People refitting a small or shared bathroom want the floor under the washbasin free for cleaning, toiletries out of sight, and towels within reach. They need a wall-hung bathroom vanity unit with washbasin and tap, closed storage and open storage. It is sold flat-packed. The buyer assembles it, hangs it on concrete or solid brick, and connects it to existing pipes with ordinary hand tools and a drill. It must stand splashes, steam and wet hands for years.

We are a furniture maker with panel saws, edge banders, routers, presses, a lacquer line and solid-wood machines. Suppliers offer castings, mouldings, sheet metal, glass, ceramics, plumbing goods, furniture fittings and packaging.

| Item | Target or limit |
|---|---|
| Volume | 10,000 a year |
| Factory cost | at most €190, for a shop price near €500 |
| Width on the wall | at most 1150 mm |
| Depth from the wall, over everything but the tap | at most 510 mm |
| Basin rim above the floor | 850 mm, with at least 200 mm clear below the unit |
| Closed storage | 25 kg on each level, all of it easy to see and reach |
| Open storage | 10 kg on each level |
| Leaning load | 70 kg on basin or top, closed storage full and open |
| Wall drain | 32 mm, behind the basin's middle, 590 mm above the floor |
| Angle valves | G3/8, 150 mm apart about the drain, up to 90 mm proud |
| Moving parts to pipes | at least 10 mm |
| Trap water seal | at least 50 mm |
| Overflow | carries the tap's full flow |
| Levelling after hanging | at least ±5 mm |
| Heaviest lift while hanging | 30 kg |

# The design

**What the wall and the pipes ask**

With the rim at 850 mm and 200 mm free below, the unit may be 650 mm high. The hard load case is a 70 kg person leaning on the basin while the closed storage is full and open. The pipes come out of the wall just where the storage should be.

**Drawers beside an open shelf unit**

Doors over fixed shelves are cheaper, but whatever stands at the back stays hidden. Two full-extension drawers bring everything forward. Their stroke is 350 mm, and the inside of the box ends 300 mm behind the front, so all of it clears the top's front edge.

Open storage could go under the drawers. At the 650 mm limit, a 90 mm basin, a 16 mm top, a 230 mm opening and one more board leave under 300 mm for two drawers, while the trap hangs 247 mm below the top. So the open storage goes beside them: a 700 mm cabinet and a 290 mm shelf unit under one 1030 mm top.

They are two separate boxes. One shared divider would save a side, but its connector holes are 12.5 mm deep, and from both faces of a 16 mm board they would meet. Four M4 sleeve connectors join the boxes.

**One board, one tape**

The cost aim rules out solid wood and lacquered fronts. Carcass boards, fronts and drawer walls are 16 mm moisture-resistant MDF, bought with a dark oak melamine face on both sides. The shelf unit's back is the same in 3 mm. A 25 mm top would look heavier, but brings a second board, a wider tape and 3 kg more.

At 10,000 sets a year the boards are sawn, edge-banded, routed and drilled. That asks for rectangles, stock drill sizes, and blind holes that leave about 3 mm of board. Boards are sawn undersize for the 1 mm black ABS tape. It covers visible edges and those that drips reach, such as the sides' feet and the top's rear edge. The bander can't follow the curves of the top's cut-out, the upper drawer bottom's recess and the upper rear rail's notch, so their raw edges are to get two brushed coats of polyurethane varnish before packing, which isn't in the model yet.

Cams of 15 mm pull the boards together, and 8 mm dowels beside most of them take the shear. The buyer closes these joints with a screwdriver.

**Getting the upper drawer past the trap**

A bottle trap with a 60 mm seal reaches 38 mm below the underside of the upper drawer's bottom, so the bottom itself must give way. A short drawer ending in front of the trap would keep only about 155 of the 300 mm inside depth. A U-shaped recess, 130 mm wide and 140 mm deep, costs about 9% of the floor area.

A moulded ABS wall lines the recess. It is 2.5 mm thick with 1 degree of draft, and joins the two short drawer backs. Three posts on it hold up the cut edge of the bottom. At its closest the trap's cup is about 20 mm from the recess.

The drawer bottoms are 8 mm MDF in grooves. A plain one sags about 1.3 mm under 25 kg, taken as a strip spanning 300 mm at 2,500 N/mm²; 3 mm board would sag nineteen times as much. With the recess I estimate 2.5 mm.

The drawer backs stand 108 mm from the wall, 18 mm clear of the valves. The runners are bought 45 × 350 mm ball runners with soft close, rated 45 kg a pair; a full drawer is 25 + 5.5 kg. A 400 mm runner with the same room behind it would make the unit 512 mm deep.

**An open back with three rails**

A closed back would need holes sawn to suit each house. Instead, 80 mm rails hold the cabinet square: a flat one at the top front and two upright ones at the rear. Between the lower rear rail and the hanging bar, 296 mm of wall stays open for drain and valves.

The upper rear rail stands 82 mm off the wall. The mixer's fixing nut is 65 mm from the wall, so a socket can go up behind the rail. The basin's overflow duct hangs 3 mm below the top and crosses this rail, so the rail has a 90 × 12 mm notch.

**Hanging and levelling**

Screws straight through a rear rail would fix the unit wherever the drill wandered. Bought concealed hangers on punched steel bars give ±8 mm in height after hanging. Each of the four hangers has six screws into a side. Six wall screws hold the bars. Once the unit is level, two more go through the lower rear rail against lift-off.

The unit weighs about 55 kg: 2.7 m² of board at 12 kg/m² is 32 kg, the basin is 11 kg, and fittings and drawer bottoms make up the rest. With a leaning person and full drawers, 175 kg hangs on the wall. Open drawers add tilt. About the lower edge, (432 N × 0.21 m + 687 N × 0.20 m + 598 N × 0.62 m) / 0.474 m gives nearly 1.3 kN outward over four hooks. The left hook takes the most, by estimate 900 N down and 740 N out, which pulls its nearer wall plug with 0.7 kN.

**Basin, water and handles**

The basin is bought glazed ceramic, 580 × 385 × 90 mm, with standard 35 and 46 mm holes. Its overflow has a 20 mm bore. With water at the tap ledge, 30 mm above the bore's centre, it passes 0.6 × 314 mm² × 0.77 m/s = 8.7 L/min; the chosen mixer gives 6. Mixer, push-open waste, trap and hoses are stock goods.

The handles are die-cast zinc, powder-coated black, 174 mm long and hollow from below with walls of about 2.5 mm. Two M4 screws hold each from behind the front.

**Order of assembly**

1. Screw runners, hangers and bolts to the loose sides. Build both boxes and join them.
2. Fix the bars, hang the boxes, level them and set the two lock screws. This lift is about 24 kg, because top, basin and drawers are still off.
3. Fix the top from below with two cams and seven screws.
4. Fit mixer and waste to the basin and bed it in silicone. Connect trap and hoses.
5. Build the drawers and run them in.

**Check against the brief**

| Target | Verdict |
|---|---|
| Width | met: 1030 mm |
| Depth | met: 462 mm over the handles |
| Rim and floor clearance | met: 616 mm high, 234 mm clear |
| Closed storage, 25 kg | runners met; sag of the upper bottom to be tested |
| Open storage, 10 kg | met: middle board and floor each bend under 0.1 mm |
| 70 kg leaning, concrete | missed at the top's left end: there the left hanger bears an estimated 1.19 kN down, just over its 120 kg rating. Elsewhere to be tested: 0.7 kN at the plug, 1.05 kN for the left front corner, against about 1.2 kN working load. The hangers must be a stronger type, rated for at least 150 kg, a good fifth over that estimate, together with the outward pull at the front corner; it may need other holes in the sides |
| 70 kg leaning, solid brick | missed: the same 0.7 to 1.05 kN against about 0.65 kN working load, so a short overload uses part of the plug's safety factor. The bars' six plugs must give way to anchors with a working load in brick of at least 1.2 kN outward, as the plugs have in concrete, plus their shear, probably resin-set threaded sleeves with headed screws, as stud ends would foul the hangers 9 mm in front of the bar; pull tests on pairs 68 mm apart must settle type and depth, and resin adds cost and a wait before hanging |
| Drain and valves | met: outlet 589 mm above the floor, hose ends 150 mm apart, valves 18 mm behind the backs |
| Moving parts to pipes | met: 18 mm at the valves, about 20 mm at the trap |
| Water seal | met: 60 mm |
| Overflow | met: 8.7 against 6 L/min |
| Levelling | met: ±8 mm |
| Lift | met: about 24 kg |
| Hand tools and a drill | met as drawn: screwdriver, 4 mm key for the hangers, 10 mm socket, 19 mm spanner, pump pliers for the 50 mm waste nut, cartridge gun for the silicone; resin anchors may add a brush and pump to clean their holes |
| Splashes, steam, wet hands | not shown: the sides' rear edges are bare board, and three cut edges rely on varnish; a damp-and-dry test must settle whether the sides need tape there too |
| Volume | not shown: 40 sets a day over 250 days, by saw, bander and router, with three edges varnished by brush and stock fittings; the times per set have yet to be added up |
| Cost | not costed; one 16 mm board, one tape and stock fittings serve it, while handles and trap wall need their own tools. A priced parts list, stronger hangers and anchors included, must be held against €190 before release |

Weak spots:

- With 70 kg on the left front corner and the drawers open, the plug pull rises to an estimated 1.05 kN, which in brick I accept only on the stronger anchors. Hollow brick and stud walls need their own anchors.
- The front rail lies flat, so a person on the top's front edge may use about 2 of the 3 mm gap above the drawer. Without the basin's silicone bond, a heavy lean closes it. This stays open: if 70 kg there closes the gap on a bonded sample, the rail must stand upright.
- The drawer fronts have no adjusters; their gaps depend on drilling accuracy.
- The overflow sits low, so the plugged bowl holds only 22 to 28 mm of water.
- The trap recess in the drawer bottom and the rail's notch, like the top's cut-out, have only varnish on their edges. Where it is chipped, the MDF can swell. That is unsolved too: chipped samples belong in the damp test, and if they swell, the edges need moulded trims.

The model below still hangs on the 120 kg hangers and nylon plugs. I will not release it for sale without the stronger hangers and the anchors for brick.

design.py (build123d, millimetres) builds the pieces and their assembly, and ends with product, the parts list, where each made piece names the folder of its shop programs. Part 1 of 2:

FILE: design.py
"""Wall-hung vanity unit: a two-drawer cabinet and an open shelf unit under one top, with basin and mixer."""

from collections import defaultdict
from math import radians, tan

from build123d import *

# x = 0 is the middle of the cabinet, y = 0 the wall, z = 0 the underside.

# Carcass
T, EDGING, EDGING_BEVEL = 16, 1, 0.5
BOARD, DECOR = "MDF", "teak"  # moisture-resistant board, bought with a dark oak melamine face on both sides
HEIGHT, DEPTH, CABINET_W, SHELF_W = 510, 422, 700, 290
TOP_W, TOP_D = 1030, 445
SETBACK = 1  # of the boards between the sides, at the front and below
INNER_W, SHELF_INNER_W, SHELF_X = CABINET_W - 2 * T, SHELF_W - 2 * T, (CABINET_W + SHELF_W) / 2
BOARD_D = DEPTH - SETBACK - EDGING
RAIL_W, REAR_RAIL_Y = 80, -82  # three rails and an open back; the upper rear one leaves a socket's way up to the mixer's nut
NOTCH_DEPTH, NOTCH_R = 12, 8  # in that rail, under the basin's overflow duct and as wide as the top's cut-out
CUTOUT_W, CUTOUT_L, CUTOUT_X, CUTOUT_Y = 90, 234, -SHELF_W / 2, -140  # in the top, for waste and hoses
IN_GROOVE, GROOVE_PLAY = 6, 0.5
GROOVE_DEPTH = IN_GROOVE + GROOVE_PLAY
BACK_T, BACK_INSET = 3, 40  # the shelf unit's back, which hides its hangers
BACK_W, BACK_H = SHELF_INNER_W + 2 * IN_GROOVE, HEIGHT - 2 * T - SETBACK + 2 * IN_GROOVE
BACK_GROOVE_Y, MIDDLE_D = -BACK_INSET - BACK_T / 2, BOARD_D - BACK_INSET - BACK_T - SETBACK
ACCESS_D = 20  # capped holes in the back, for the hangers' adjusters

# Connectors of the 32 mm system
GRID = 32
CAM_D, CAM_DEPTH, CAM_REACH, CAM_BORE = 15, 12.5, 34, 28
DOWEL_D, DOWEL_L, DOWEL_IN_FACE, DOWEL_BORE = 8, 30, 11, 21
BOLT_D, BOLT_THREAD = 6, 11
PILOT_D, PILOT_DEPTH = 5, 12.5  # for cam bolts and Euro screws
EURO_D, EURO_L, EURO_HEAD, EURO_CLEAR = 6.3, 13, 9, 7
SCREW_CLEAR, SCREW_SINK, SCREW_PILOT, SCREW_PILOT_DEPTH = 4.5, 8.4, 2.8, 13  # for 4 mm screws
CAM_YS, DOWEL_YS, TOP_CAM_Y = (-98, -354), (-130, -322), -130
RAIL_CAM, RAIL_DOWEL = (RAIL_W - GRID) / 2, (RAIL_W + GRID) / 2
SLEEVE_L, SLEEVE_SPOTS = 26, [(y, z) for y in (-130, -322) for z in (160, 448)]  # cabinet to shelf unit
TOP_SCREW_XS, LID_SCREW_GRID = (-256, 0, 256), (160, 288)

# Drawer fronts and handles
FRONT_W, FRONT_H, FRONT_GAP, FRONT_FOOT, FRONT_PLAY = 696, 251, 3, 2, 2
FRONT_Y = -DEPTH - FRONT_PLAY  # the fronts' inner face
FRONT_ZS = (FRONT_FOOT + FRONT_H + FRONT_GAP, FRONT_FOOT)  # upper, lower
HANDLE_L, HANDLE_D, HANDLE_H, HANDLE_Z, DRAFT = 174, 22, 11, 195, 1
HANDLE_WALL, BOSS_W, BOSS_L = 2.5, 7.5, 14.5  # hollow from below
HANDLE_PITCH, HANDLE_THREAD, HANDLE_BORE = 128, 4, 12

# Drawer boxes on side-mounted, full-extension 45 mm ball runners of three members
RUNNER_L, RUNNER_H, RUNNER_SHEET, STROKE = 350, 45, 1.2, 350
RUNNER_GAP = 13  # the runner takes 12.7 to 13.5
RUNNER_HOLES, RUNNER_Z = [(x, 0) for x in (37, 165, 293)], 45
TRACK_T, MEMBER_L, MEMBER_H, MEMBER_Z, SLIDE_L, SLIDE_H, SLIDE_T = 11, 346, 37, 4.5, 342, 24, 7
RACE_Z, RACE_D, RACE_PLAY = 8, 4, 0.04
TAB, TAB_Y, LATCH_X, LATCH_L, LATCH_NOSE, LATCH_H, LATCH_BITE = 6, 9, 113, 45, 12, 4.5, 2
BOX_W, BOX_D, BOX_H, BOX_LIFT, BOX_CAM_Z = INNER_W - 2 * RUNNER_GAP, RUNNER_L, 120, 35, 70
BOX_BACK_INSET = 34  # leaves 108 mm to the wall for the angle valves
BOX_INNER_W, BOX_BACK_Y = BOX_W - 2 * T, FRONT_Y + BOX_D - BOX_BACK_INSET
FLOOR_Z, FLOOR_T = 10, 8
FLOOR_W, FLOOR_D = BOX_INNER_W + 2 * IN_GROOVE, BOX_D - BOX_BACK_INSET - T + 2 * IN_GROOVE
FLOOR_GROOVE_Z = FLOOR_Z + (FLOOR_T + GROOVE_PLAY) / 2
FRONT_GROOVE_L, FRONT_GROOVE_Z = FLOOR_W + FLOOR_T + 2, BOX_LIFT - EDGING + FLOOR_GROOVE_Z
RECESS_W, RECESS_L = 130, 140  # round the trap, from the backs' inner face
SHORT_BACK_W = (BOX_INNER_W - RECESS_W) / 2
TRAP_WALL_T, TRAP_WALL_H, TRAP_WALL_FLANGE, WING_W, WING_T = 2.5, BOX_H - FLOOR_Z - FLOOR_T, 7, 36, 3.6
TRAP_WALL_HOLES = [(x, z) for x in (-87, 87) for z in (20, 84)]
TRAP_WALL_FOOT, POST_D, POST_H, POST_OFF, POST_PILOT, POST_BORE = 18, 8, 16, 12, 3.2, 13.5  # the bottom's cut edge hangs on three posts
POSTS = [Pos(0, RECESS_W / 2 - RECESS_L) * Rot(0, 0, angle) * Pos(RECESS_W / 2 + POST_OFF, 0) for angle in (0, -90, 180)]

# Concealed adjustable hangers on two wall bars
# With 70 kg on the top and both drawers out and full, the left hook bears 900 N down and 740 N outward.
# It lies between two wall screws and pulls the nearer with 0.7 kN (0.3 kN for good): the wall is concrete or solid brick.
LIP_Z, LIP_H, LIP_OFF, BAR_H, BAR_T, BAR_GAP = 474, 10, 7, 80, 3, 10  # the gap is to each side
BAR_PITCH, BAR_SLOT, BAR_SCREW_DROP = 68, 15, 27
HOOK_X, HOOK_W, HOOK_T, HOOK_DEPTH, HOOK_LEG, HOOK_TRAVEL = 58, 40, 4, 8, 50, 8  # x from the side's inner face
HANGER_W, HANGER_H, HANGER_T, HANGER_OFF, HANGER_TOP, HANGER_WALL = 84, 100, 12, 12, 18, 2  # off the wall, above the lip
HOOK_BACK, FLANGE_W, FLANGE_H, FLANGE_T = HANGER_OFF + HANGER_T - HANGER_WALL, 36, 180, 3
HANGER_HOLES, HANGER_SCREW_L = [(30, 8 - GRID * n) for n in range(6)], 15
ADJUSTER_Z, ADJUSTER_PITCH = -70, 10
WALL_SCREW_D, WALL_CLEAR, PLUG_D, PLUG_COLLAR = 8, 9, 10, 2
LOCK_SCREW_XS = (-256, 256)  # against lift-off; the wall is drilled through the lower rail once the unit hangs level

# Basin; heights from its foot
BASIN_Z, BASIN_H, BASIN_BACK = HEIGHT + T, 90, -2
BASIN_ROWS = ((0, 558, 376), (45, 574, 383), (BASIN_H, 580, 385))  # height, width, depth
BASIN_R, BASIN_REAR_R, RIM = 45, 24, 11
LEDGE_Z, LEDGE_Y, LEDGE_LEAN, TAP_Y, OVERFLOW_DROP = 76, -110, 6, -55, 30
OVERFLOW = Pos(0, LEDGE_Y, LEDGE_Z) * Rot(90 - LEDGE_LEAN, 0, 0) * Pos(0, -OVERFLOW_DROP)
TAP_HOLE, DRAIN_HOLE, OVERFLOW_D = 35, 46, 24  # tap and drain holes to EN 31
BOWL_Z, LEDGE_T, DRAIN_Y, DRAIN_SEAT, DRAIN_BOSS = 14, 14, -210, 4, -19
RING_D, RING_BORE = 33, 20  # it passes 9 L/min before the water reaches the ledge
OVERFLOW_WALL, BARB = 10, 0.6
DUCT_W, DUCT_T, DUCT_Y, DUCT_FOOT, DUCT_TOP, CHAMBER_D = 36, 10, -92, -12, 60, 58  # from the overflow to the waste

# Mixer; heights from the ledge, the lever's from its pivot
TAP_Z, TAP_D, TAP_FOOT_D, TAP_FOOT_H, PIVOT_Z = BASIN_Z + LEDGE_Z, 46, 54, 7, 122
SPOUT_D, SPOUT_L, SPOUT_Z, SPOUT_SLANT, SPOUT_END_R, AERATOR_BACK = 34, 120, 85, 15, 40, 18
CAP_D, CAP_FOOT, CAP_TOP, LEVER_L, LEVER_Z, GRUB_Z = 49, 7, 35, 94, 29, 17
LIFT, SWING = 25, 50
STUD_Y, STUD_L, WASHER_T, SEAL_R, SEAL_GROOVE = -10, 36, 3, 24, 1.6
HOSE_X, HOSE_Y, HOSE_DROP, VALVE_X, G3_8 = 7.5, 5, 260, 75, 16.66
HOSE_TAIL, HOSE_SEAL_T = 10, 1.2  # a 1.5 mm O-ring as squeezed

# G1 1/4 waste and 32 mm trap
WASTE_D, WASTE_L, PLUG_LIFT = 41.9, 70, 6
GASKET_T, GASKET_FREE = 2, 2.5  # squeezed and free
WASTE_Z = BASIN_Z + DRAIN_SEAT + GASKET_T
TRAP_PIPE, TRAP_BORE, TRAP_D, TRAP_OUTLET, TRAP_SEAL = 32, 29, 60, -105, 60
TRAP_DIP, CUP_Z, CUP_THREAD = TRAP_OUTLET - TRAP_BORE / 2 - TRAP_SEAL, TRAP_OUTLET - 40, 12
SOCKET_Y, SOCKET_L, IN_WALL = 40, 25, 40  # the wall tube lies in the trap's socket and in the wall's
TRAP_GASKET_T, TRAP_GASKET_FREE = 1.6, 2
TRAP_Z = WASTE_Z - WASTE_L - TRAP_GASKET_T

EDGINGS = {
    "Top front edging": TOP_W, "Top rear edging": TOP_W, "Top end edging": TOP_D - 2 * EDGING,
    "Side edging": HEIGHT, "Side foot edging": DEPTH - EDGING, "Bottom edging": INNER_W,
    "Shelf edging": SHELF_INNER_W, "Front long edging": FRONT_W - 2 * EDGING, "Front short edging": FRONT_H,
    "Drawer side edging": BOX_D, "Drawer back edging": BOX_INNER_W, "Short back edging": SHORT_BACK_W,
}
LEFT, RIGHT, FRONT, REAR, DOWN, UP = (-1, 0, 0), (1, 0, 0), (0, -1, 0), (0, 1, 0), (0, 0, -1), (0, 0, 1)
REAR_FOOT = (Align.CENTER, Align.MAX, Align.MIN)  # a board's origin: the middle of its lower rear edge
ON_BASE = (Align.CENTER, Align.CENTER, Align.MIN)
UNDER_BASE = (Align.CENTER, Align.CENTER, Align.MAX)
FROM_FRONT = (Align.MIN, Align.CENTER, Align.MIN)

# Where the boards lie
PLACE = {
    "Top-1": Pos(SHELF_W / 2, 0, HEIGHT),
    "Left side-1": Pos(-(INNER_W + T) / 2, 0, 0),
    "Right side-1": Pos((INNER_W + T) / 2, 0, 0),
    "Bottom-1": Pos(0, 0, SETBACK),
    "Front rail-1": Pos(0, RAIL_W - BOARD_D, HEIGHT - T),
    "Upper rear rail-1": Pos(0, REAR_RAIL_Y, HEIGHT - RAIL_W),
    "Lower rear rail-1": Pos(0, 0, SETBACK + T),
    "Shelf inner side-1": Pos(SHELF_X - (SHELF_INNER_W + T) / 2, 0, 0),
    "Shelf outer side-1": Pos(SHELF_X + (SHELF_INNER_W + T) / 2, 0, 0),
    "Shelf lid-1": Pos(SHELF_X, 0, HEIGHT - T),
    "Shelf board-1": Pos(SHELF_X, MIDDLE_D - BOARD_D, (HEIGHT - T) / 2),
    "Shelf floor-1": Pos(SHELF_X, 0, SETBACK),
    "Shelf back-1": Pos(SHELF_X, -BACK_INSET, SETBACK + T - IN_GROOVE),
    "Left short back-1": Pos(-(RECESS_W + SHORT_BACK_W) / 2, BOX_BACK_Y, FRONT_ZS[0] + BOX_LIFT),
    "Right short back-1": Pos((RECESS_W + SHORT_BACK_W) / 2, BOX_BACK_Y, FRONT_ZS[0] + BOX_LIFT),
    "Drawer back-1": Pos(0, BOX_BACK_Y, FRONT_ZS[1] + BOX_LIFT),
    "Upper drawer bottom-1": Pos(0, BOX_BACK_Y - T + IN_GROOVE, FRONT_ZS[0] + BOX_LIFT + FLOOR_Z),
    "Lower drawer bottom-1": Pos(0, BOX_BACK_Y - T + IN_GROOVE, FRONT_ZS[1] + BOX_LIFT + FLOOR_Z),
    "Trap wall-1": Pos(0, BOX_BACK_Y - T, FRONT_ZS[0] + BOX_LIFT + FLOOR_Z + FLOOR_T),
}
for n, z in enumerate(FRONT_ZS, 1):
    PLACE[f"Drawer front-{n}"] = Pos(0, FRONT_Y, z + EDGING)
    PLACE[f"Left drawer side-{n}"] = Pos(-(BOX_W - T) / 2, FRONT_Y + BOX_D, z + BOX_LIFT)
    PLACE[f"Right drawer side-{n}"] = Pos((BOX_W - T) / 2, FRONT_Y + BOX_D, z + BOX_LIFT)

# What is fitted to them. Each fitting's z axis points away from its board.
FITTED = defaultdict(list)  # piece: [(board, seat)]
MEETS = defaultdict(list)  # cam bolt or dowel: the board whose edge takes it, copy by copy
PILOTS = defaultdict(list)  # board: where its Euro screws enter
HOOKS = []


def seat(at, way, along):
    return Plane(at, along, way).location


def fit(piece, board, at, way, along):
    """Seats a fitting at a point given from the board's origin."""
    FITTED[piece].append((board, PLACE[board] * seat(at, way, along)))
    return FITTED[piece][-1][1]


def screw_down(board, place, spots, sheet, screw="Euro screw"):
    PILOTS[board] += [place * Pos(x, y) for x, y in spots]
    FITTED[screw] += [(board, place * Pos(x, y, sheet)) for x, y in spots]


def connect(face, edge, way, cam_side, cams, dowels):
    """Joins one board's edge to another's face, at points given from the edge board's origin."""
    for piece, spots in (("Cam bolt", cams), ("Dowel", dowels)):
        FITTED[piece] += [(face, PLACE[edge] * seat(at, way, cam_side)) for at in spots]
        MEETS[piece] += [edge] * len(spots)


def span(board, length, sides, cam_side, cams, dowels):
    """Joins a board between a left and a right side; cams and dowels are (y, z) on its ends."""
    for side, hand in zip(sides, (-1, 1)):
        if side:
            ends = [[(hand * length / 2, y, z) for y, z in spots] for spots in (cams, dowels)]
            connect(side, board, (-hand, 0, 0), cam_side, *ends)


CABINET_SIDES, SHELF_SIDES = ("Left side-1", "Right side-1"), ("Shelf inner side-1", "Shelf outer side-1")
REAR_RAILS = ["Upper rear rail-1", "Lower rear rail-1"]
span("Front rail-1", INNER_W, CABINET_SIDES, DOWN, [(-RAIL_CAM, T / 2)], [(-RAIL_DOWEL, T / 2)])
for rail in REAR_RAILS:
    span(rail, INNER_W, CABINET_SIDES, FRONT, [(-T / 2, RAIL_CAM)], [(-T / 2, RAIL_DOWEL)])
for board, length, sides, cam_side, strip in (
    ("Bottom-1", INNER_W, CABINET_SIDES, DOWN, "Bottom edging"),
    ("Shelf lid-1", SHELF_INNER_W, SHELF_SIDES, UP, "Shelf edging"),
    ("Shelf board-1", SHELF_INNER_W, SHELF_SIDES, DOWN, "Shelf edging"),
    ("Shelf floor-1", SHELF_INNER_W, SHELF_SIDES, DOWN, "Shelf edging"),
):
    rear = PLACE[board].position.Y
    span(board, length, sides, cam_side, [(y - rear, T / 2) for y in CAM_YS], [(y - rear, T / 2) for y in DOWEL_YS])
    fit(strip, board, (0, -BOARD_D - rear, T / 2), FRONT, RIGHT)
fit("Bottom edging", "Front rail-1", (0, -RAIL_W, T / 2), FRONT, RIGHT)
fit("Top front edging", "Top-1", (0, EDGING - TOP_D, T / 2), FRONT, RIGHT)
# the edges that splashes and drips reach are banded too
fit("Top rear edging", "Top-1", (0, -EDGING, T / 2), REAR, RIGHT)
fit("Bottom edging", "Lower rear rail-1", (0, -T / 2, RAIL_W), UP, RIGHT)
for strip, board in (("Short back edging", "Left short back-1"), ("Short back edging", "Right short back-1"), ("Drawer back edging", "Drawer back-1")):
    fit(strip, board, (0, -T / 2, BOX_H), UP, RIGHT)

BACK_JOINT = [(-T / 2, BOX_CAM_Z)], [(-T / 2, BOX_CAM_Z - GRID), (-T / 2, BOX_CAM_Z + GRID)]
span("Left short back-1", SHORT_BACK_W, ("Left drawer side-1", None), FRONT, *BACK_JOINT)
span("Right short back-1", SHORT_BACK_W, (None, "Right drawer side-1"), FRONT, *BACK_JOINT)
span("Drawer back-1", BOX_INNER_W, ("Left drawer side-2", "Right drawer side-2"), FRONT, *BACK_JOINT)
for x, z in TRAP_WALL_HOLES:
    wing = WING_T - (z - EURO_HEAD / 2) * tan(radians(DRAFT))
    screw_down("Left short back-1" if x < 0 else "Right short back-1", PLACE["Trap wall-1"] * Plane.XZ.location, [(x, z)], wing)

for hand, name, side, shelf_side in zip((-1, 1), ("Left", "Right"), CABINET_SIDES, SHELF_SIDES):
    inward, outward = (-hand, 0, 0), (hand, 0, 0)
    connect("Top-1", side, DOWN, inward, [(0, TOP_CAM_Y, HEIGHT)], [])
    fit("Top end edging", "Top-1", (hand * (TOP_W / 2 - EDGING), -TOP_D / 2, T / 2), outward, REAR)
    for board in (side, shelf_side):
        fit("Side edging", board, (0, EDGING - DEPTH, HEIGHT / 2), FRONT, UP)
        fit("Side foot edging", board, (0, (EDGING - DEPTH) / 2, EDGING), DOWN, REAR)
        hanger = fit(f"{name} hanger", board, (-hand * T / 2, 0, LIP_Z), inward, FRONT)
        screw_down(board, hanger, [(x, hand * y) for x, y in HANGER_HOLES], FLANGE_T, "Hanger screw")
        HOOKS.append(PLACE[board] * Pos(-hand * (T / 2 + HOOK_X), 0, LIP_Z))
    for n, z in enumerate(FRONT_ZS, 1):
        front, box_side = f"Drawer front-{n}", f"{name} drawer side-{n}"
        connect(front, box_side, REAR, inward, [(0, -BOX_D, BOX_CAM_Z)], [(0, -BOX_D, BOX_CAM_Z - GRID), (0, -BOX_D, BOX_CAM_Z + GRID)])
        fit("Drawer side edging", box_side, (0, -BOX_D / 2, BOX_H), UP, REAR)
        fit("Front long edging", front, (0, -T / 2, (FRONT_H - 2 * EDGING) * (hand > 0)), (0, 0, hand), RIGHT)
        fit("Front short edging", front, (hand * (FRONT_W / 2 - EDGING), -T / 2, FRONT_H / 2 - EDGING), outward, UP)
        for piece, board, at, way in (
            ("Runner track", side, (-hand * T / 2, -DEPTH, z + BOX_LIFT + RUNNER_Z), inward),
            ("Runner slide", box_side, (hand * T / 2, FRONT_PLAY - BOX_D, RUNNER_Z), outward),
        ):
            screw_down(board, fit(piece, board, at, way, REAR), RUNNER_HOLES, RUNNER_SHEET)

RAIL_SCREWS = [seat((x, RAIL_W / 2 - BOARD_D, HEIGHT - T), DOWN, RIGHT) for x in TOP_SCREW_XS]
LID_SCREWS = [seat((SHELF_X, -DEPTH / 2, HEIGHT - T), DOWN, RIGHT) * at for at in GridLocations(*LID_SCREW_GRID, 2, 2)]
LOCK_SCREWS = [PLACE["Lower rear rail-1"] * seat((x, -T, RAIL_W / 2), FRONT, RIGHT) for x in LOCK_SCREW_XS]
CABINET_BAR, SHELF_BAR = Pos(0, 0, LIP_Z), Pos(SHELF_X, 0, LIP_Z)
CABINET_SLOTS, SHELF_SLOTS = (GridLocations(BAR_PITCH, 0, count, 1).locations for count in (10, 4))
WALL_HOLES = [
    bar * slots[n] * seat((0, 0, -BAR_SCREW_DROP), FRONT, RIGHT)
    for bar, slots, used in ((CABINET_BAR, CABINET_SLOTS, (0, 1, -2, -1)), (SHELF_BAR, SHELF_SLOTS, (0, -1))) for n in used
]
CAPS = [SHELF_BAR * seat((hand * (SHELF_INNER_W / 2 - HOOK_X), -BACK_INSET - BACK_T, ADJUSTER_Z), FRONT, RIGHT) for hand in (-1, 1)]
BOTTOM_SCREWS = [PLACE["Trap wall-1"] * at * seat((0, 0, -FLOOR_T), DOWN, RIGHT) for at in POSTS]
SLEEVES = [seat((CABINET_W / 2 + T, y, z), RIGHT, UP) for y, z in SLEEVE_SPOTS]
HANDLES = [Pos(0, FRONT_Y - T, z + HANDLE_Z) for z in FRONT_ZS]
HANDLE_SCREWS = [at * seat((hand * HANDLE_PITCH / 2, T, 0), REAR, RIGHT) for at in HANDLES for hand in (-1, 1)]
CAM_SEAT = seat((T / 2, 0, CAM_REACH), RIGHT, DOWN)  # a cam's face, from its bolt's seat


def seats(piece, board):
    return [at for host, at in FITTED[piece] if host == board]


def holes(board, places, d, depth, sink=None):
    """Drills the board that is being built, at places given in the product's frame."""
    if places:
        with Locations(*[PLACE[board].inverse() * at for at in places]):
            if sink:
                CounterSinkHole(d / 2, sink / 2, depth, 90)
            else:
                Hole(d / 2, depth)


def connector_holes(board):
    """The holes for the board's cams, bolts, dowels and Euro screws."""
    bolts, dowels = ([at for (_, at), edge in zip(FITTED[piece], MEETS[piece]) if edge == board] for piece in ("Cam bolt", "Dowel"))
    holes(board, seats("Cam bolt", board) + PILOTS[board], PILOT_D, PILOT_DEPTH)
    holes(board, seats("Dowel", board), DOWEL_D, PILOT_DEPTH)
    holes(board, [at * CAM_SEAT for at in bolts], CAM_D, CAM_DEPTH)
    holes(board, bolts, DOWEL_D, CAM_BORE)
    holes(board, dowels, DOWEL_D, DOWEL_BORE)

# Carcass


def make_top():
    with BuildPart() as top:
        with Locations((0, -EDGING)):
            Box(TOP_W - 2 * EDGING, TOP_D - 2 * EDGING, T, align=REAR_FOOT)
        with BuildSketch(), Locations((CUTOUT_X, CUTOUT_Y)):
            SlotOverall(CUTOUT_L, CUTOUT_W, 90)
        extrude(amount=T, mode=Mode.SUBTRACT)
        connector_holes("Top-1")
        holes("Top-1", [at * Pos(0, 0, -T) for at in RAIL_SCREWS + LID_SCREWS], SCREW_PILOT, SCREW_PILOT_DEPTH)
    return top.part

def side(board, grooved=0, sleeved=False):
    """An upright side; grooved: 1 or -1 for the face along x that takes the shelf unit's back."""
    with BuildPart() as panel:
        with Locations((0, 0, EDGING)):
            Box(T, DEPTH - EDGING, HEIGHT - EDGING, align=REAR_FOOT)
        if grooved:
            with Locations((grooved * (T - GROOVE_DEPTH) / 2, BACK_GROOVE_Y)):
                Box(GROOVE_DEPTH, BACK_T + GROOVE_PLAY, HEIGHT, align=ON_BASE, mode=Mode.SUBTRACT)
        connector_holes(board)
        if sleeved:
            holes(board, SLEEVES, PILOT_D, 2 * T)
    return panel.part


def make_left_side():
    return side("Left side-1")


def make_right_side():
    return side("Right side-1", sleeved=True)


def make_shelf_inner_side():
    return side("Shelf inner side-1", grooved=1, sleeved=True)


def make_shelf_outer_side():
    return side("Shelf outer side-1", grooved=-1)


def plain_board(board, length, depth, height):
    with BuildPart() as panel:
        Box(length, depth, height, align=REAR_FOOT)
        connector_holes(board)
    return panel.part


def make_bottom():
    return plain_board("Bottom-1", INNER_W, BOARD_D, T)


def make_upper_rear_rail():
    with BuildPart() as rail:
        add(plain_board("Upper rear rail-1", INNER_W, T, RAIL_W))
        with BuildSketch(Plane.XZ), Locations((0, RAIL_W)):
            RectangleRounded(CUTOUT_W, 2 * NOTCH_DEPTH, NOTCH_R)
        extrude(amount=T, mode=Mode.SUBTRACT)
    return rail.part


def make_lower_rear_rail():
    with BuildPart() as rail:
        add(plain_board("Lower rear rail-1", INNER_W, T, RAIL_W))
        holes("Lower rear rail-1", LOCK_SCREWS, PLUG_D + 0.2, T)
    return rail.part


def make_shelf_board():
    return plain_board("Shelf board-1", SHELF_INNER_W, MIDDLE_D, T)


def make_front_rail():
    with BuildPart() as rail:
        add(plain_board("Front rail-1", INNER_W, RAIL_W, T))
        holes("Front rail-1", RAIL_SCREWS, SCREW_CLEAR, T, SCREW_SINK)
    return rail.part


def make_shelf_lid():
    with BuildPart() as lid:
        add(plain_board("Shelf lid-1", SHELF_INNER_W, BOARD_D, T))
        with Locations((0, BACK_GROOVE_Y)):
            Box(SHELF_INNER_W, BACK_T + GROOVE_PLAY, GROOVE_DEPTH, align=ON_BASE, mode=Mode.SUBTRACT)
        holes("Shelf lid-1", LID_SCREWS, SCREW_CLEAR, T, SCREW_SINK)
    return lid.part


def make_shelf_floor():
    with BuildPart() as floor:
        add(plain_board("Shelf floor-1", SHELF_INNER_W, BOARD_D, T))
        with Locations((0, BACK_GROOVE_Y, T)):
            Box(SHELF_INNER_W, BACK_T + GROOVE_PLAY, GROOVE_DEPTH, align=UNDER_BASE, mode=Mode.SUBTRACT)
    return floor.part


def make_shelf_back():
    with BuildPart() as back:
        Box(BACK_W, BACK_T, BACK_H, align=REAR_FOOT)
        holes("Shelf back-1", CAPS, ACCESS_D, BACK_T)
    return back.part


def make_edging(length):
    """ABS tape as it is left on its board: hot-melted on oversize, then trimmed flush and bevelled."""
    with BuildPart() as strip:
        Box(length, T, EDGING, align=ON_BASE)
        chamfer(strip.edges().filter_by(Axis.X).group_by(Axis.Z)[-1], EDGING_BEVEL)
    return strip.part


# Drawers


def make_drawer_front():
    with BuildPart() as front:
        Box(FRONT_W - 2 * EDGING, T, FRONT_H - 2 * EDGING, align=REAR_FOOT)
        with BuildSketch(Plane.XZ), Locations((0, FRONT_GROOVE_Z)):
            RectangleRounded(FRONT_GROOVE_L, FLOOR_T + GROOVE_PLAY, FLOOR_T / 2)
        extrude(amount=GROOVE_DEPTH, mode=Mode.SUBTRACT)
        connector_holes("Drawer front-1")
        holes("Drawer front-1", HANDLE_SCREWS[:2], SCREW_CLEAR, T)
    return front.part


def drawer_side(board, grooved):
    with BuildPart() as panel:
        add(plain_board(board, T, BOX_D, BOX_H))
        with Locations((grooved * (T - GROOVE_DEPTH) / 2, -BOX_D / 2, FLOOR_GROOVE_Z)):
            Box(GROOVE_DEPTH, BOX_D, FLOOR_T + GROOVE_PLAY, mode=Mode.SUBTRACT)
    return panel.part


def make_left_drawer_side():
    return drawer_side("Left drawer side-1", 1)


def make_right_drawer_side():
    return drawer_side("Right drawer side-1", -1)


def drawer_back(board, length):
    with BuildPart() as panel:
        add(plain_board(board, length, T, BOX_H))
        with Locations((0, GROOVE_DEPTH / 2 - T, FLOOR_GROOVE_Z)):
            Box(length, GROOVE_DEPTH, FLOOR_T + GROOVE_PLAY, mode=Mode.SUBTRACT)
    return panel.part


def make_drawer_back():
    return drawer_back("Drawer back-1", BOX_INNER_W)


def make_left_short_back():
    return drawer_back("Left short back-1", SHORT_BACK_W)


def make_right_short_back():
    return drawer_back("Right short back-1", SHORT_BACK_W)


def make_lower_drawer_bottom():
    with BuildPart() as bottom:
        Box(FLOOR_W, FLOOR_D, FLOOR_T, align=REAR_FOOT)
    return bottom.part


def make_upper_drawer_bottom():
    with BuildPart() as bottom:
        Box(FLOOR_W, FLOOR_D, FLOOR_T, align=REAR_FOOT)
        with BuildSketch():
            SlotOverall(2 * (RECESS_L + IN_GROOVE), RECESS_W, 90)
        extrude(amount=FLOOR_T, mode=Mode.SUBTRACT)
        holes("Upper drawer bottom-1", BOTTOM_SCREWS, SCREW_CLEAR, FLOOR_T)
    return bottom.part


def recess(grown, z, height):
    """The trap's recess grown all round, from z upward; it runs out behind the backs."""
    with BuildPart() as room:
        with BuildSketch(Plane.XY.offset(z)):
            SlotOverall(2 * (RECESS_L + grown), RECESS_W + 2 * grown, 90)
        extrude(amount=height, taper=DRAFT)
    return room.part


def trap_wall_outside():
    with BuildPart() as block:
        add(recess(TRAP_WALL_T, 0, TRAP_WALL_H))
        add(recess(TRAP_WALL_FOOT, 0, TRAP_WALL_T))
        with BuildSketch():
            Rectangle(RECESS_W + 2 * WING_W, 2 * WING_T)
        extrude(amount=TRAP_WALL_H, taper=DRAFT)
        fillet([edge for edge in block.edges() if edge.is_interior], 1)
        with BuildSketch(), Locations(*POSTS):
            Circle(POST_D / 2)
            Rectangle(POST_OFF, TRAP_WALL_T, align=(Align.MAX, Align.CENTER))  # rib to the wall
        extrude(amount=POST_H, taper=DRAFT)
        split(bisect_by=Plane.XZ)
    return block.part


def trap_wall_inside():
    with BuildPart() as room:
        add(recess(0, 0, TRAP_WALL_H - TRAP_WALL_T))
        fillet(room.edges().group_by(Axis.Z)[-1], 1)
        add(recess(-TRAP_WALL_FLANGE, TRAP_WALL_H - TRAP_WALL_T, TRAP_WALL_T))
        with Locations(*POSTS):
            Cone(POST_PILOT / 2 + 0.1, POST_PILOT / 2 - 0.15, POST_BORE, align=ON_BASE)
    return room.part


def make_trap_wall():
    with BuildPart() as wall:
        add(trap_wall_outside())
        add(trap_wall_inside(), mode=Mode.SUBTRACT)
        with Locations(Plane.XZ), Locations(*TRAP_WALL_HOLES):
            Hole(EURO_CLEAR / 2, WING_T)
    return wall.part


def handle_outside():
    with BuildPart() as bar:
        with BuildSketch(Plane.XY.offset(-HANDLE_H / 2)):
            Rectangle(HANDLE_L, 2 * HANDLE_D)
        extrude(amount=HANDLE_H, taper=DRAFT)
        fillet(bar.edges().group_by(Axis.Z)[-1] + bar.edges().group_by(Axis.Z)[1], 0.8)
        split(bisect_by=Plane.XZ)
    return bar.part


def handle_inside():
    """The finger hollow, less the two screw bosses."""
    with BuildPart() as room:
        with BuildSketch(Plane.XY.offset(-HANDLE_H / 2)):
            RectangleRounded(HANDLE_L - 2 * HANDLE_WALL, 2 * (HANDLE_D - HANDLE_WALL), 2)
        extrude(amount=HANDLE_H - HANDLE_WALL, taper=2 * DRAFT)
        with BuildSketch(Plane.XY.offset(-HANDLE_H / 2)), GridLocations(HANDLE_PITCH, 0, 2, 1):
            RectangleRounded(BOSS_W, 2 * BOSS_L, 2)
        extrude(amount=HANDLE_H, taper=-2 * DRAFT, mode=Mode.SUBTRACT)
        fillet(room.edges().group_by(Axis.Z)[-1], 1)
    return room.part


def make_handle():
    with BuildPart() as handle:
        add(handle_outside())
        add(handle_inside(), mode=Mode.SUBTRACT)
        with Locations(Plane.XZ), GridLocations(HANDLE_PITCH, 0, 2, 1):
            Hole(HANDLE_THREAD / 2, HANDLE_BORE)
    return handle.part




def make_right_hanger():
    """A flange for the side (x from the wall, y up from the lip) and a housing that carries the hook."""
    hanging, across = (Align.MIN, Align.MAX, Align.MIN), (Align.MIN, Align.MAX, Align.CENTER)
    with BuildPart() as hanger:
        with Locations((1, HANGER_TOP)):
            Box(FLANGE_W, FLANGE_H, FLANGE_T, align=hanging)
        fillet(hanger.edges().filter_by(Axis.Z), 4)
        with Locations((HANGER_OFF, HANGER_TOP)):
            Box(HANGER_T, HANGER_H, HANGER_W, align=hanging)
        with Locations((HANGER_OFF, HOOK_T + HOOK_TRAVEL, HOOK_X)):
            Box(HANGER_T - HANGER_WALL, HOOK_T + HOOK_LEG + 2 * HOOK_TRAVEL, HOOK_W + 0.2, align=across, mode=Mode.SUBTRACT)
        with Locations(seat((HOOK_BACK - HOOK_T, HOOK_T, HOOK_X), REAR, RIGHT)):
            Cylinder(3, HOOK_TRAVEL, align=ON_BASE)  # the height screw bears on the hook
        with Locations(seat((HOOK_BACK - HOOK_T, -2 * HOOK_DEPTH, HOOK_X), RIGHT, UP)):
            Cylinder(2.95, HOOK_T, align=ON_BASE)  # the depth screw draws it in
            Cylinder(5, 3, align=UNDER_BASE)
        with BuildSketch(Plane.YZ.offset(HANGER_OFF + HANGER_T)), Locations((ADJUSTER_Z, HOOK_X)), GridLocations(0, ADJUSTER_PITCH, 1, 2):
            Circle(4.5)  # heads for height and depth, turned from the front with a 4 mm key
            RegularPolygon(2, 6, major_radius=False, mode=Mode.SUBTRACT)
        extrude(amount=4)
        with Locations(*HANGER_HOLES):
            Hole(EURO_CLEAR / 2, FLANGE_T)
    return hanger.part


def make_left_hanger():
    return mirror(make_right_hanger(), Plane.XZ)


def make_hanger_hook():
    """It is run out for hanging, and its ramps then find the lip on an uneven wall."""
    nose, lip, jaw, leg = HOOK_T - LIP_OFF, -LIP_OFF, -LIP_OFF - BAR_T - 0.3, HOOK_T - HOOK_BACK
    with BuildPart() as hook:
        with BuildSketch(Plane.YZ):
            Polygon(
                (nose, -HOOK_DEPTH), (nose, HOOK_T), (-HOOK_BACK, HOOK_T), (-HOOK_BACK, -HOOK_LEG), (leg, -HOOK_LEG), (leg, -HOOK_DEPTH),
                (jaw, -HOOK_DEPTH / 2), (jaw, 0), (lip, 0), (lip, -HOOK_DEPTH / 2), (nose - 1, -HOOK_DEPTH), align=None,
            )
        extrude(amount=HOOK_W / 2, both=True)
        with Locations(seat((0, -HOOK_BACK, -2 * HOOK_DEPTH), FRONT, UP)):
            Hole(3, HOOK_T)
    return hook.part


def wall_bar(between, slots):
    """A cut length of punched steel rail; z = 0 is the top of its lip."""
    lip, flange = -LIP_OFF - BAR_T / 2, -BAR_T / 2
    with BuildPart() as bar:
        with BuildSketch(Plane.YZ):
            with BuildLine():
                FilletPolyline((lip, 0), (lip, -LIP_H), (flange, -LIP_H - LIP_OFF), (flange, -BAR_H), radius=1.5 * BAR_T)
            trace(line_width=BAR_T)
        extrude(amount=between / 2 - BAR_GAP, both=True)
        with BuildSketch(Plane.XZ), Locations((0, -BAR_SCREW_DROP)), Locations(*slots):
            SlotOverall(BAR_SLOT, WALL_CLEAR)
        extrude(amount=BAR_T, mode=Mode.SUBTRACT)
    return bar.part


def make_cabinet_bar():
    return wall_bar(INNER_W, CABINET_SLOTS)


def make_shelf_bar():
    return wall_bar(SHELF_INNER_W, SHELF_SLOTS)




def turned(*outline):
    """A round part from its outline (r, z)."""
    with BuildPart() as part:
        with BuildSketch(Plane.XZ):
            Polygon(*outline, align=None)
        revolve(axis=Axis.Z)
    return part.part


def make_pan_screw(d, length, head_d, head_h):
    return turned((0, -length), (d / 2 - 0.5, -length), (d / 2, 0.5 - length), (d / 2, 0), (head_d / 2, 0), (head_d / 2, head_h / 2), (head_d / 3, head_h), (0, head_h))


def make_wood_screw(d, length):
    return turned((0, -length), (d / 2, 1.2 * d - length), (d / 2, -d / 2), (d, 0), (0, 0))


def make_dowel():
    with BuildPart() as dowel:
        with Locations((0, 0, -DOWEL_IN_FACE)):
            Cylinder((DOWEL_D - 0.05) / 2, DOWEL_L, align=ON_BASE)
        chamfer(dowel.edges().filter_by(GeomType.CIRCLE), 1)
    return dowel.part


def make_cam_bolt():
    with BuildPart() as bolt:
        add(turned((0, -BOLT_THREAD), (BOLT_D / 2, -BOLT_THREAD), (BOLT_D / 2, 0), (3.75, 0), (3.75, 26), (1.9, 26), (1.9, 31), (0, 31)))
        with Locations((0, 0, CAM_REACH - 1.4)):
            Sphere(3.25)
    return bolt.part


def make_cam():
    """As locked: its eccentric wall bears behind the bolt's head; half a turn back, the slot lets the neck out."""
    with BuildPart() as cam:
        Cylinder((CAM_D - 0.1) / 2, CAM_DEPTH, align=UNDER_BASE)
        with Locations((-1, 0, -4.5)):
            Cylinder(5, CAM_DEPTH, align=UNDER_BASE, mode=Mode.SUBTRACT)
        with Locations((0, 3 - CAM_D / 2, -T / 2)):
            Box(CAM_D, CAM_D, 3.9, mode=Mode.SUBTRACT)
        with Locations((-CAM_D / 2, 0, -T / 2)):
            Box(CAM_D, 4, CAM_DEPTH, align=UNDER_BASE, mode=Mode.SUBTRACT)
        Box(8, 1.2, 3, align=UNDER_BASE, mode=Mode.SUBTRACT)
        Box(1.2, 5, 3, align=UNDER_BASE, mode=Mode.SUBTRACT)
    return cam.part


def make_sleeve():
    return turned((2, -SLEEVE_L), (2.45, -SLEEVE_L), (2.45, 0), (4.5, 0), (4.5, 1), (3, 2), (0, 2), (0, -8), (2, -8))


def make_wall_plug():
    return turned((2.9, 0), (PLUG_D / 2, 0), (PLUG_D / 2, -60), (2.9, -60))


def make_frame_plug():
    r = PLUG_D / 2
    return turned((2.9, PLUG_COLLAR), (9, PLUG_COLLAR), (9, 0), (r, 0), (r, -70), (2.9, -70))


def make_cover_cap():
    r, catch = ACCESS_D / 2 - 0.1, -BACK_T - 0.2
    with BuildPart() as cap:
        add(turned((0, 1.5), (r + 2, 1), (r + 2.5, 0), (r, 0), (r, catch), (r + BARB, catch), (r, catch - 3), (r - 0.8, catch - 3), (r - 0.8, 0), (0, 0)))
        with GridLocations(0, ACCESS_D, 1, 2):
            Box(2 * ACCESS_D, ACCESS_D - 6, 3 * BACK_T, align=UNDER_BASE, mode=Mode.SUBTRACT)  # leaves two barbed fingers
    return cap.part


def rail_section(height, z, depth, race_y, race_z, play=0):
    """A runner member, or with play the room for it."""
    with BuildSketch(Plane.YZ) as section:
        with Locations((0, z)):
            Rectangle(height + bool(play), depth, align=(Align.CENTER, Align.MIN))
        with Locations((-race_y, race_z), (race_y, race_z)):
            Circle(RACE_D / 2 + play)
    return section.sketch


def make_runner_track():
    # its closer is inside
    with BuildPart() as track:
        Box(RUNNER_L, RUNNER_H, TRACK_T, align=FROM_FRONT)
        fillet(track.edges().filter_by(Axis.X), 3)
        extrude(rail_section(MEMBER_H, RUNNER_SHEET, TRACK_T, MEMBER_H / 2, RACE_Z, RACE_PLAY), MEMBER_L, mode=Mode.SUBTRACT)
        with Locations((MEMBER_L - 2 * TAB - STROKE / 2, 0)), GridLocations(0, 2 * TAB_Y, 1, 2):
            Box(TAB, TAB, MEMBER_Z - 0.5, align=FROM_FRONT)  # they stop the middle member at half the stroke
        with Locations(*RUNNER_HOLES):
            Hole(EURO_CLEAR / 2, RUNNER_SHEET)
    return track.part


def make_runner_middle():
    with BuildPart() as middle:
        extrude(rail_section(MEMBER_H, MEMBER_Z, TRACK_T - MEMBER_Z, MEMBER_H / 2, RACE_Z), MEMBER_L)
        extrude(rail_section(SLIDE_H, MEMBER_Z + RUNNER_SHEET, TRACK_T, SLIDE_H / 2 + 1, RACE_Z, RACE_PLAY), SLIDE_L, mode=Mode.SUBTRACT)
        with Locations((MEMBER_L - TAB, 0, RUNNER_SHEET + 0.5)), GridLocations(0, 2 * TAB_Y, 1, 2):
            Box(TAB, TAB, MEMBER_Z - RUNNER_SHEET, align=FROM_FRONT)
        with Locations((LATCH_X, 0)):
            Box(LATCH_L, TAB - 0.04, TRACK_T, align=FROM_FRONT, mode=Mode.SUBTRACT)  # the window's rear end grips the latch
            Box(LATCH_L - TAB, TAB + 0.5, TRACK_T, align=FROM_FRONT, mode=Mode.SUBTRACT)
        with Locations(*RUNNER_HOLES):
            Hole(EURO_HEAD / 2 + 0.5, TRACK_T)  # the track's screws are reached through these
    return middle.part


def make_runner_latch():
    """A barb on a spring arm, backed by its window's end: it stops the drawer when fully out, and pressed aside lets it go in or come off."""
    arm = RUNNER_SHEET
    with BuildPart() as latch:
        with BuildSketch(Plane.XZ), Locations((LATCH_X, MEMBER_Z)):
            Polygon((0, 0), (LATCH_L, 0), (LATCH_L, arm), (LATCH_NOSE, arm), (LATCH_NOSE, LATCH_H), (LATCH_NOSE - 3, LATCH_H), (0, arm), align=None)
        extrude(amount=TAB / 2, both=True)
    return latch.part


def make_runner_slide():
    with BuildPart() as slide:
        extrude(rail_section(SLIDE_H, 0, SLIDE_T, SLIDE_H / 2 + 1, RUNNER_GAP - RACE_Z), SLIDE_L)
        with Locations((0, 0, RUNNER_SHEET)):
            Box(SLIDE_L, SLIDE_H - 2 * RUNNER_SHEET, SLIDE_T, align=FROM_FRONT, mode=Mode.SUBTRACT)
        with Locations((LATCH_X + LATCH_NOSE + STROKE / 2, 0)):
            Box(TAB, TAB, RUNNER_GAP - MEMBER_Z - LATCH_H + LATCH_BITE, align=FROM_FRONT)  # it meets the latch
        with Locations(*RUNNER_HOLES):
            Hole(EURO_CLEAR / 2, RUNNER_SHEET)
    return slide.part


# Bought basin and mixer


def basin_outline(z, width, depth, inset=0):
    with BuildSketch(Plane.XY.offset(z)) as outline:
        with Locations((0, BASIN_BACK - depth / 2)):
            Rectangle(width - 2 * inset, depth - 2 * inset)
        fillet(outline.vertices().group_by(Axis.Y)[-1], BASIN_REAR_R)
        fillet(outline.vertices().group_by(Axis.Y)[0], BASIN_R - inset)
    return outline.sketch

def bowl():
    """The room inside the rim, less the sunken tap ledge."""
    foot, _, rim = BASIN_ROWS
    with BuildPart() as room:
        loft([basin_outline(BOWL_Z, *foot[1:], RIM + 6), basin_outline(*rim, RIM)])
        with BuildSketch(Plane.YZ) as ledge:
            Polygon((0, 0), (0, LEDGE_Z), (LEDGE_Y, LEDGE_Z), (LEDGE_Y - LEDGE_Z * tan(radians(LEDGE_LEAN)), 0), align=None)
            fillet(ledge.vertices().group_by(Axis.Y)[-1].sort_by(Axis.X)[0], 12)
        extrude(amount=rim[1], both=True, mode=Mode.SUBTRACT)
        fillet([edge for edge in room.edges(Select.NEW) if edge.center().Z > BOWL_Z + 1], 8)
        fillet(room.faces().sort_by(Axis.Z)[0].edges(), 7)
        # the whole floor falls to the drain
        with BuildSketch(Plane.XY.offset(DRAIN_SEAT + 4)) as drain, Locations((0, DRAIN_Y)):
            RectangleRounded(44, 44, 10)
        loft([room.faces().sort_by(Axis.Z)[0], drain.sketch])
    return room.part


def make_basin():
    with BuildPart() as basin:
        loft([basin_outline(*row) for row in BASIN_ROWS])
        fillet(basin.edges().group_by(Axis.Z)[0], 6)
        add(bowl(), mode=Mode.SUBTRACT)
        fillet(basin.faces().sort_by(Axis.Z)[-1].edges(), 4.5)
        # boss, overflow duct and the hollow under the ledge
        with BuildSketch(), Locations((0, (DRAIN_Y + LEDGE_Y) / 2 - 6)):
            RectangleRounded(70, LEDGE_Y - DRAIN_Y + 60, 30)
        extrude(amount=DRAIN_BOSS)
        with Locations((0, TAP_Y + 6)):
            Box(480, 66, LEDGE_Z - LEDGE_T, align=ON_BASE, mode=Mode.SUBTRACT)
        with BuildSketch(Plane.YZ):
            with Locations((DUCT_Y, DUCT_FOOT)):
                Rectangle(DUCT_Y - DRAIN_Y, DUCT_T, align=(Align.MAX, Align.MIN))
                Rectangle(DUCT_T, DUCT_TOP - DUCT_FOOT, align=(Align.MAX, Align.MIN))
        extrude(amount=DUCT_W / 2, both=True, mode=Mode.SUBTRACT)
        with Locations((0, DRAIN_Y, DUCT_FOOT)):
            Cylinder(CHAMBER_D / 2, DUCT_T, align=ON_BASE, mode=Mode.SUBTRACT)  # it feeds both slots of the waste
        with Locations(OVERFLOW):
            Hole(OVERFLOW_D / 2, OVERFLOW_WALL)
            with Locations((0, 0, -OVERFLOW_WALL)):
                Cylinder(OVERFLOW_D / 2 + 2, 6, align=UNDER_BASE, mode=Mode.SUBTRACT)
        with Locations((0, TAP_Y, LEDGE_Z)):
            Hole(TAP_HOLE / 2, LEDGE_T)
        with Locations((0, DRAIN_Y, BOWL_Z)):
            CounterBoreHole(DRAIN_HOLE / 2, 32, BOWL_Z - DRAIN_SEAT, BASIN_H)
    return basin.part


def make_overflow_ring():
    # two barbed fingers catch behind the basin's wall
    r, catch, rim, bore = OVERFLOW_D / 2 - 0.2, -OVERFLOW_WALL - 0.2, RING_D / 2, RING_BORE / 2
    finger = (r - 1.1, -1.5), (r - 1.1, catch - 3), (r, catch - 3), (OVERFLOW_D / 2 + BARB, catch), (r, catch), (r, 0)
    with BuildPart() as ring:
        add(turned(*finger, (rim, 0), (rim - 1, 1.5), (rim - 3, 2.5), (bore + 1, 2), (bore, 0.5), (bore, -1.5)))
        with Locations((0, 0, -1.5)), GridLocations(0, OVERFLOW_D, 1, 2):
            Box(2 * OVERFLOW_D, OVERFLOW_D - 6, 2 * OVERFLOW_WALL, align=UNDER_BASE, mode=Mode.SUBTRACT)
    return ring.part


def make_mixer_body():
    underside = Pos(0, -SPOUT_L, SPOUT_Z) * Rot(180 - SPOUT_SLANT, 0, 0)
    aerator = underside * Pos(0, -AERATOR_BACK)
    with BuildPart() as body:
        with BuildSketch(Plane.XZ) as profile:
            Rectangle(TAP_D / 2, PIVOT_Z - 1, align=Align.MIN)
            Rectangle(TAP_FOOT_D / 2, TAP_FOOT_H, align=Align.MIN)
            fillet(profile.vertices().group_by(Axis.X)[-1].sort_by(Axis.Y)[-1], 1.5)
        revolve(axis=Axis.Z)
        chamfer(body.edges().sort_by(Axis.Z)[-1], 1)
        with Locations((0, 0, PIVOT_Z)):
            Sphere(TAP_D / 2 - 0.5)  # trim dome
        with BuildPart(mode=Mode.PRIVATE) as spout:
            with BuildSketch(Plane.XZ), Locations(Pos(0, SPOUT_Z) * Rot(0, 0, -90)):
                Circle(SPOUT_D / 2)
            extrude(amount=SPOUT_L + 1)
            with BuildSketch():
                SlotOverall(2 * SPOUT_L, 2 * SPOUT_END_R, 90)
            extrude(amount=PIVOT_Z, mode=Mode.INTERSECT)  # crowned end
            split(bisect_by=Plane(underside), keep=Keep.BOTTOM)
            fillet(spout.faces().sort_by(Axis.Y)[0].edges(), 1.5)
        add(spout.part)
        fillet(body.edges(Select.NEW), 2.5)
        with BuildSketch(Plane(aerator)):
            Circle(12)  # aerator M24 x 1, with its spanner flats
            Rectangle(22, 24, mode=Mode.INTERSECT)
        extrude(amount=9)
        with Locations((0, 0, TAP_FOOT_H)):
            Torus(TAP_D / 2, 0.4, mode=Mode.SUBTRACT)  # seam of the base ring
        with Locations((0, 0, PIVOT_Z - 10)):
            Cylinder(13, 40, align=ON_BASE, mode=Mode.SUBTRACT)
        # hot and cold ways up to the cartridge, the mixed way down to the spout, and the base seal's groove
        with Locations(Plane.XY.rotated((180, 0, 0))), Locations((-HOSE_X, -HOSE_Y), (HOSE_X, -HOSE_Y)):
            CounterBoreHole(3, 5, HOSE_TAIL + HOSE_SEAL_T, PIVOT_Z)
        with Locations((0, -7, SPOUT_Z)):
            Cylinder(4, PIVOT_Z - SPOUT_Z, align=ON_BASE, mode=Mode.SUBTRACT)
        with Locations(Plane.XZ), Locations((0, SPOUT_Z + 5, 7)):
            Cylinder(5, SPOUT_L - 14, align=ON_BASE, mode=Mode.SUBTRACT)
        with Locations(aerator):
            Hole(9, 9)
        with BuildSketch():
            Circle(SEAL_R + 1.4)
            Circle(SEAL_R - 1.4, mode=Mode.SUBTRACT)
        extrude(amount=SEAL_GROOVE, mode=Mode.SUBTRACT)
        with Locations((0, STUD_Y)):
            Cylinder(3, STUD_L, align=UNDER_BASE)
    return body.part


def make_mixer_pivot():
    # the cartridge's turning holder; its discs, seals and stops are inside
    with BuildPart() as pivot:
        with Locations((0, 0, -10)):
            Cylinder(12.95, 24, align=ON_BASE)
        with Locations((0, 0, -8)):
            Box(9.1, 30, 30, align=ON_BASE, mode=Mode.SUBTRACT)
        Cylinder(2, 20, rotation=(0, 90, 0))
    return pivot.part


def make_mixer_lever():
    with BuildPart() as lever:
        with Locations((0, 0, CAP_FOOT)):
            Cylinder(CAP_D / 2, CAP_TOP - CAP_FOOT, align=ON_BASE)
        fillet(lever.edges().group_by(Axis.Z)[-1], 1)
        with Locations(Plane.XZ):
            with Locations((0, LEVER_Z, CAP_D / 2 - 1)):
                Cone(3.7, 5.8, LEVER_L - CAP_D / 2 + 1, align=ON_BASE)
            fillet(lever.edges().sort_by(Axis.Y)[0], 2.5)
            with Locations((0, GRUB_Z, CAP_D / 2 - 1)):
                Cylinder(3.7, 2, align=ON_BASE)  # plug over the grub screw
        Cylinder(CAP_D / 2 - 1.2, 24, align=ON_BASE, mode=Mode.SUBTRACT)
        with Locations((0, 0, -5)):
            Box(9, 9, 30, align=ON_BASE)
        Cylinder(2.04, 20, rotation=(0, 90, 0), mode=Mode.SUBTRACT)
    return lever.part


# Fixing set, hoses, waste and trap


def make_horseshoe_washer():
    with BuildPart() as washer:
        Cylinder(24, WASHER_T, align=UNDER_BASE)
        with Locations((0, -2)):
            Box(30, 30, 6, align=(Align.CENTER, Align.MIN, Align.CENTER), mode=Mode.SUBTRACT)
        with Locations((0, STUD_Y)):
            Hole(3.3, WASHER_T)
    return washer.part


def make_nut():
    with BuildPart() as nut:
        with BuildSketch():
            RegularPolygon(5, 6, major_radius=False)
            Circle(3, mode=Mode.SUBTRACT)
        extrude(amount=5.2)
    return nut.part


def make_hose():
    """M10 x 1 at the mixer, G3/8 nut for the angle valve."""
    reach = VALVE_X - HOSE_X
    with BuildPart() as hose:
        with BuildLine(Plane.XZ) as path:
            FilletPolyline((0, 0), (0, -140), (reach, -140 - reach), (reach, -HOSE_DROP), radius=60)
        with BuildSketch():
            Circle(5.5)
            Circle(3, mode=Mode.SUBTRACT)
        sweep(path=path.line)
        add(turned((3, 0), (5, 0), (5, HOSE_TAIL), (3, HOSE_TAIL)))
        with BuildSketch(Plane.XY.offset(-HOSE_DROP)), Locations((reach, 0)):
            RegularPolygon(9.5, 6, major_radius=False)
        extrude(amount=-14)
        with Locations(Pos(reach, 0, -HOSE_DROP - 14) * Rot(180, 0, 0)):
            CounterBoreHole(3, G3_8 / 2, 9, 14)
    return hose.part


def make_waste():
    with BuildPart() as waste:
        add(turned((17, 2), (31.5, 2), (31.5, 0), (WASTE_D / 2, 0), (WASTE_D / 2, -WASTE_L), (17, -WASTE_L)))
        with Locations((0, 0, -13)):
            Box(24, 50, DUCT_T, mode=Mode.SUBTRACT)  # overflow slots
        with Locations((0, 0, -34)):
            Box(36, 4, 10, align=ON_BASE)
            Cylinder(7, 24, align=ON_BASE)  # push latch
        with Locations((0, 0, -10)):
            Hole(4.04, 20)
    return waste.part


def make_waste_plug():
    top = 2 + PLUG_LIFT
    return turned((0, -22), (4, -22), (4, top), (30, top), (30, top + 2), (20, top + 4.5), (0, top + 6))


def make_gasket(d, bore, free, squeezed):
    """Drawn free, evenly about its squeezed thickness on z = 0."""
    with BuildPart() as gasket:
        with Locations((0, 0, squeezed / 2)):
            Cylinder(d / 2, free)
            Hole(bore / 2)
    return gasket.part


def make_cone_gasket():
    """Its cone is wedged between the drain hole and the waste's thread, so that no water runs down the thread."""
    low, high, bore = (GASKET_T - GASKET_FREE) / 2, (GASKET_T + GASKET_FREE) / 2, WASTE_D / 2 - 0.3
    return turned((bore, low), (31, low), (31, high), (DRAIN_HOLE / 2 + 0.3, high), (DRAIN_HOLE / 2 - 1, 6), (bore, 6))


def make_waste_nut():
    with BuildPart() as nut:
        Cylinder(30, 2, align=UNDER_BASE)
        with BuildSketch():
            RegularPolygon(25, 6, major_radius=False)
        extrude(amount=-10)
        Hole(WASTE_D / 2)
    return nut.part


def make_trap():
    """Bottle trap; z = 0 is its gasket's seat. Its dip tube ends TRAP_SEAL below the outlet's invert."""
    r, bore, bottle = TRAP_PIPE / 2, TRAP_BORE / 2, TRAP_D / 2
    with BuildPart() as trap:
        add(turned((0, CUP_Z), (bottle, CUP_Z), (bottle, TRAP_OUTLET + 26), (r, TRAP_OUTLET + 32), (r, -3), (20, -3), (20, 0), (0, 0)))
        with Locations(Plane((0, 0, TRAP_OUTLET), z_dir=REAR)):
            Cylinder(r + 3, SOCKET_Y + SOCKET_L, align=ON_BASE)
            with Locations((0, 0, SOCKET_Y + SOCKET_L)):
                Cylinder(r + 7, 14, align=UNDER_BASE)
                CounterBoreHole(bore, r, SOCKET_L, SOCKET_Y + SOCKET_L)
        with Locations((0, 0, CUP_Z)):
            Cylinder(bottle - 3, TRAP_OUTLET + 22 - CUP_Z, align=ON_BASE, mode=Mode.SUBTRACT)
        Cylinder(r, -TRAP_DIP, align=UNDER_BASE)
        Hole(bore, -TRAP_DIP)
    return trap.part


def make_trap_nut():
    neck, thread = TRAP_PIPE / 2 + 0.2, WASTE_D / 2
    return turned((neck, -6), (26, -6), (26, 12), (thread, 12), (thread, -3), (neck, -3))


def make_trap_cup():
    """It screws off for cleaning."""
    r, top, foot = TRAP_D / 2, CUP_Z + CUP_THREAD, TRAP_DIP - 15
    return turned((0, foot - 3), (r, foot - 3), (r + 3, CUP_Z), (r + 3, top), (r, top), (r, CUP_Z), (r - 3, CUP_Z), (r - 3, foot), (0, foot))


def make_trap_tube():
    # z = 0 is the wall's face; its sliding rose as one with it
    r, bore, end = TRAP_PIPE / 2, TRAP_BORE / 2, DRAIN_Y + SOCKET_Y
    return turned((bore, end), (r, end), (r, -12), (26, -12), (34, 0), (r, 0), (r, IN_WALL), (bore, IN_WALL))
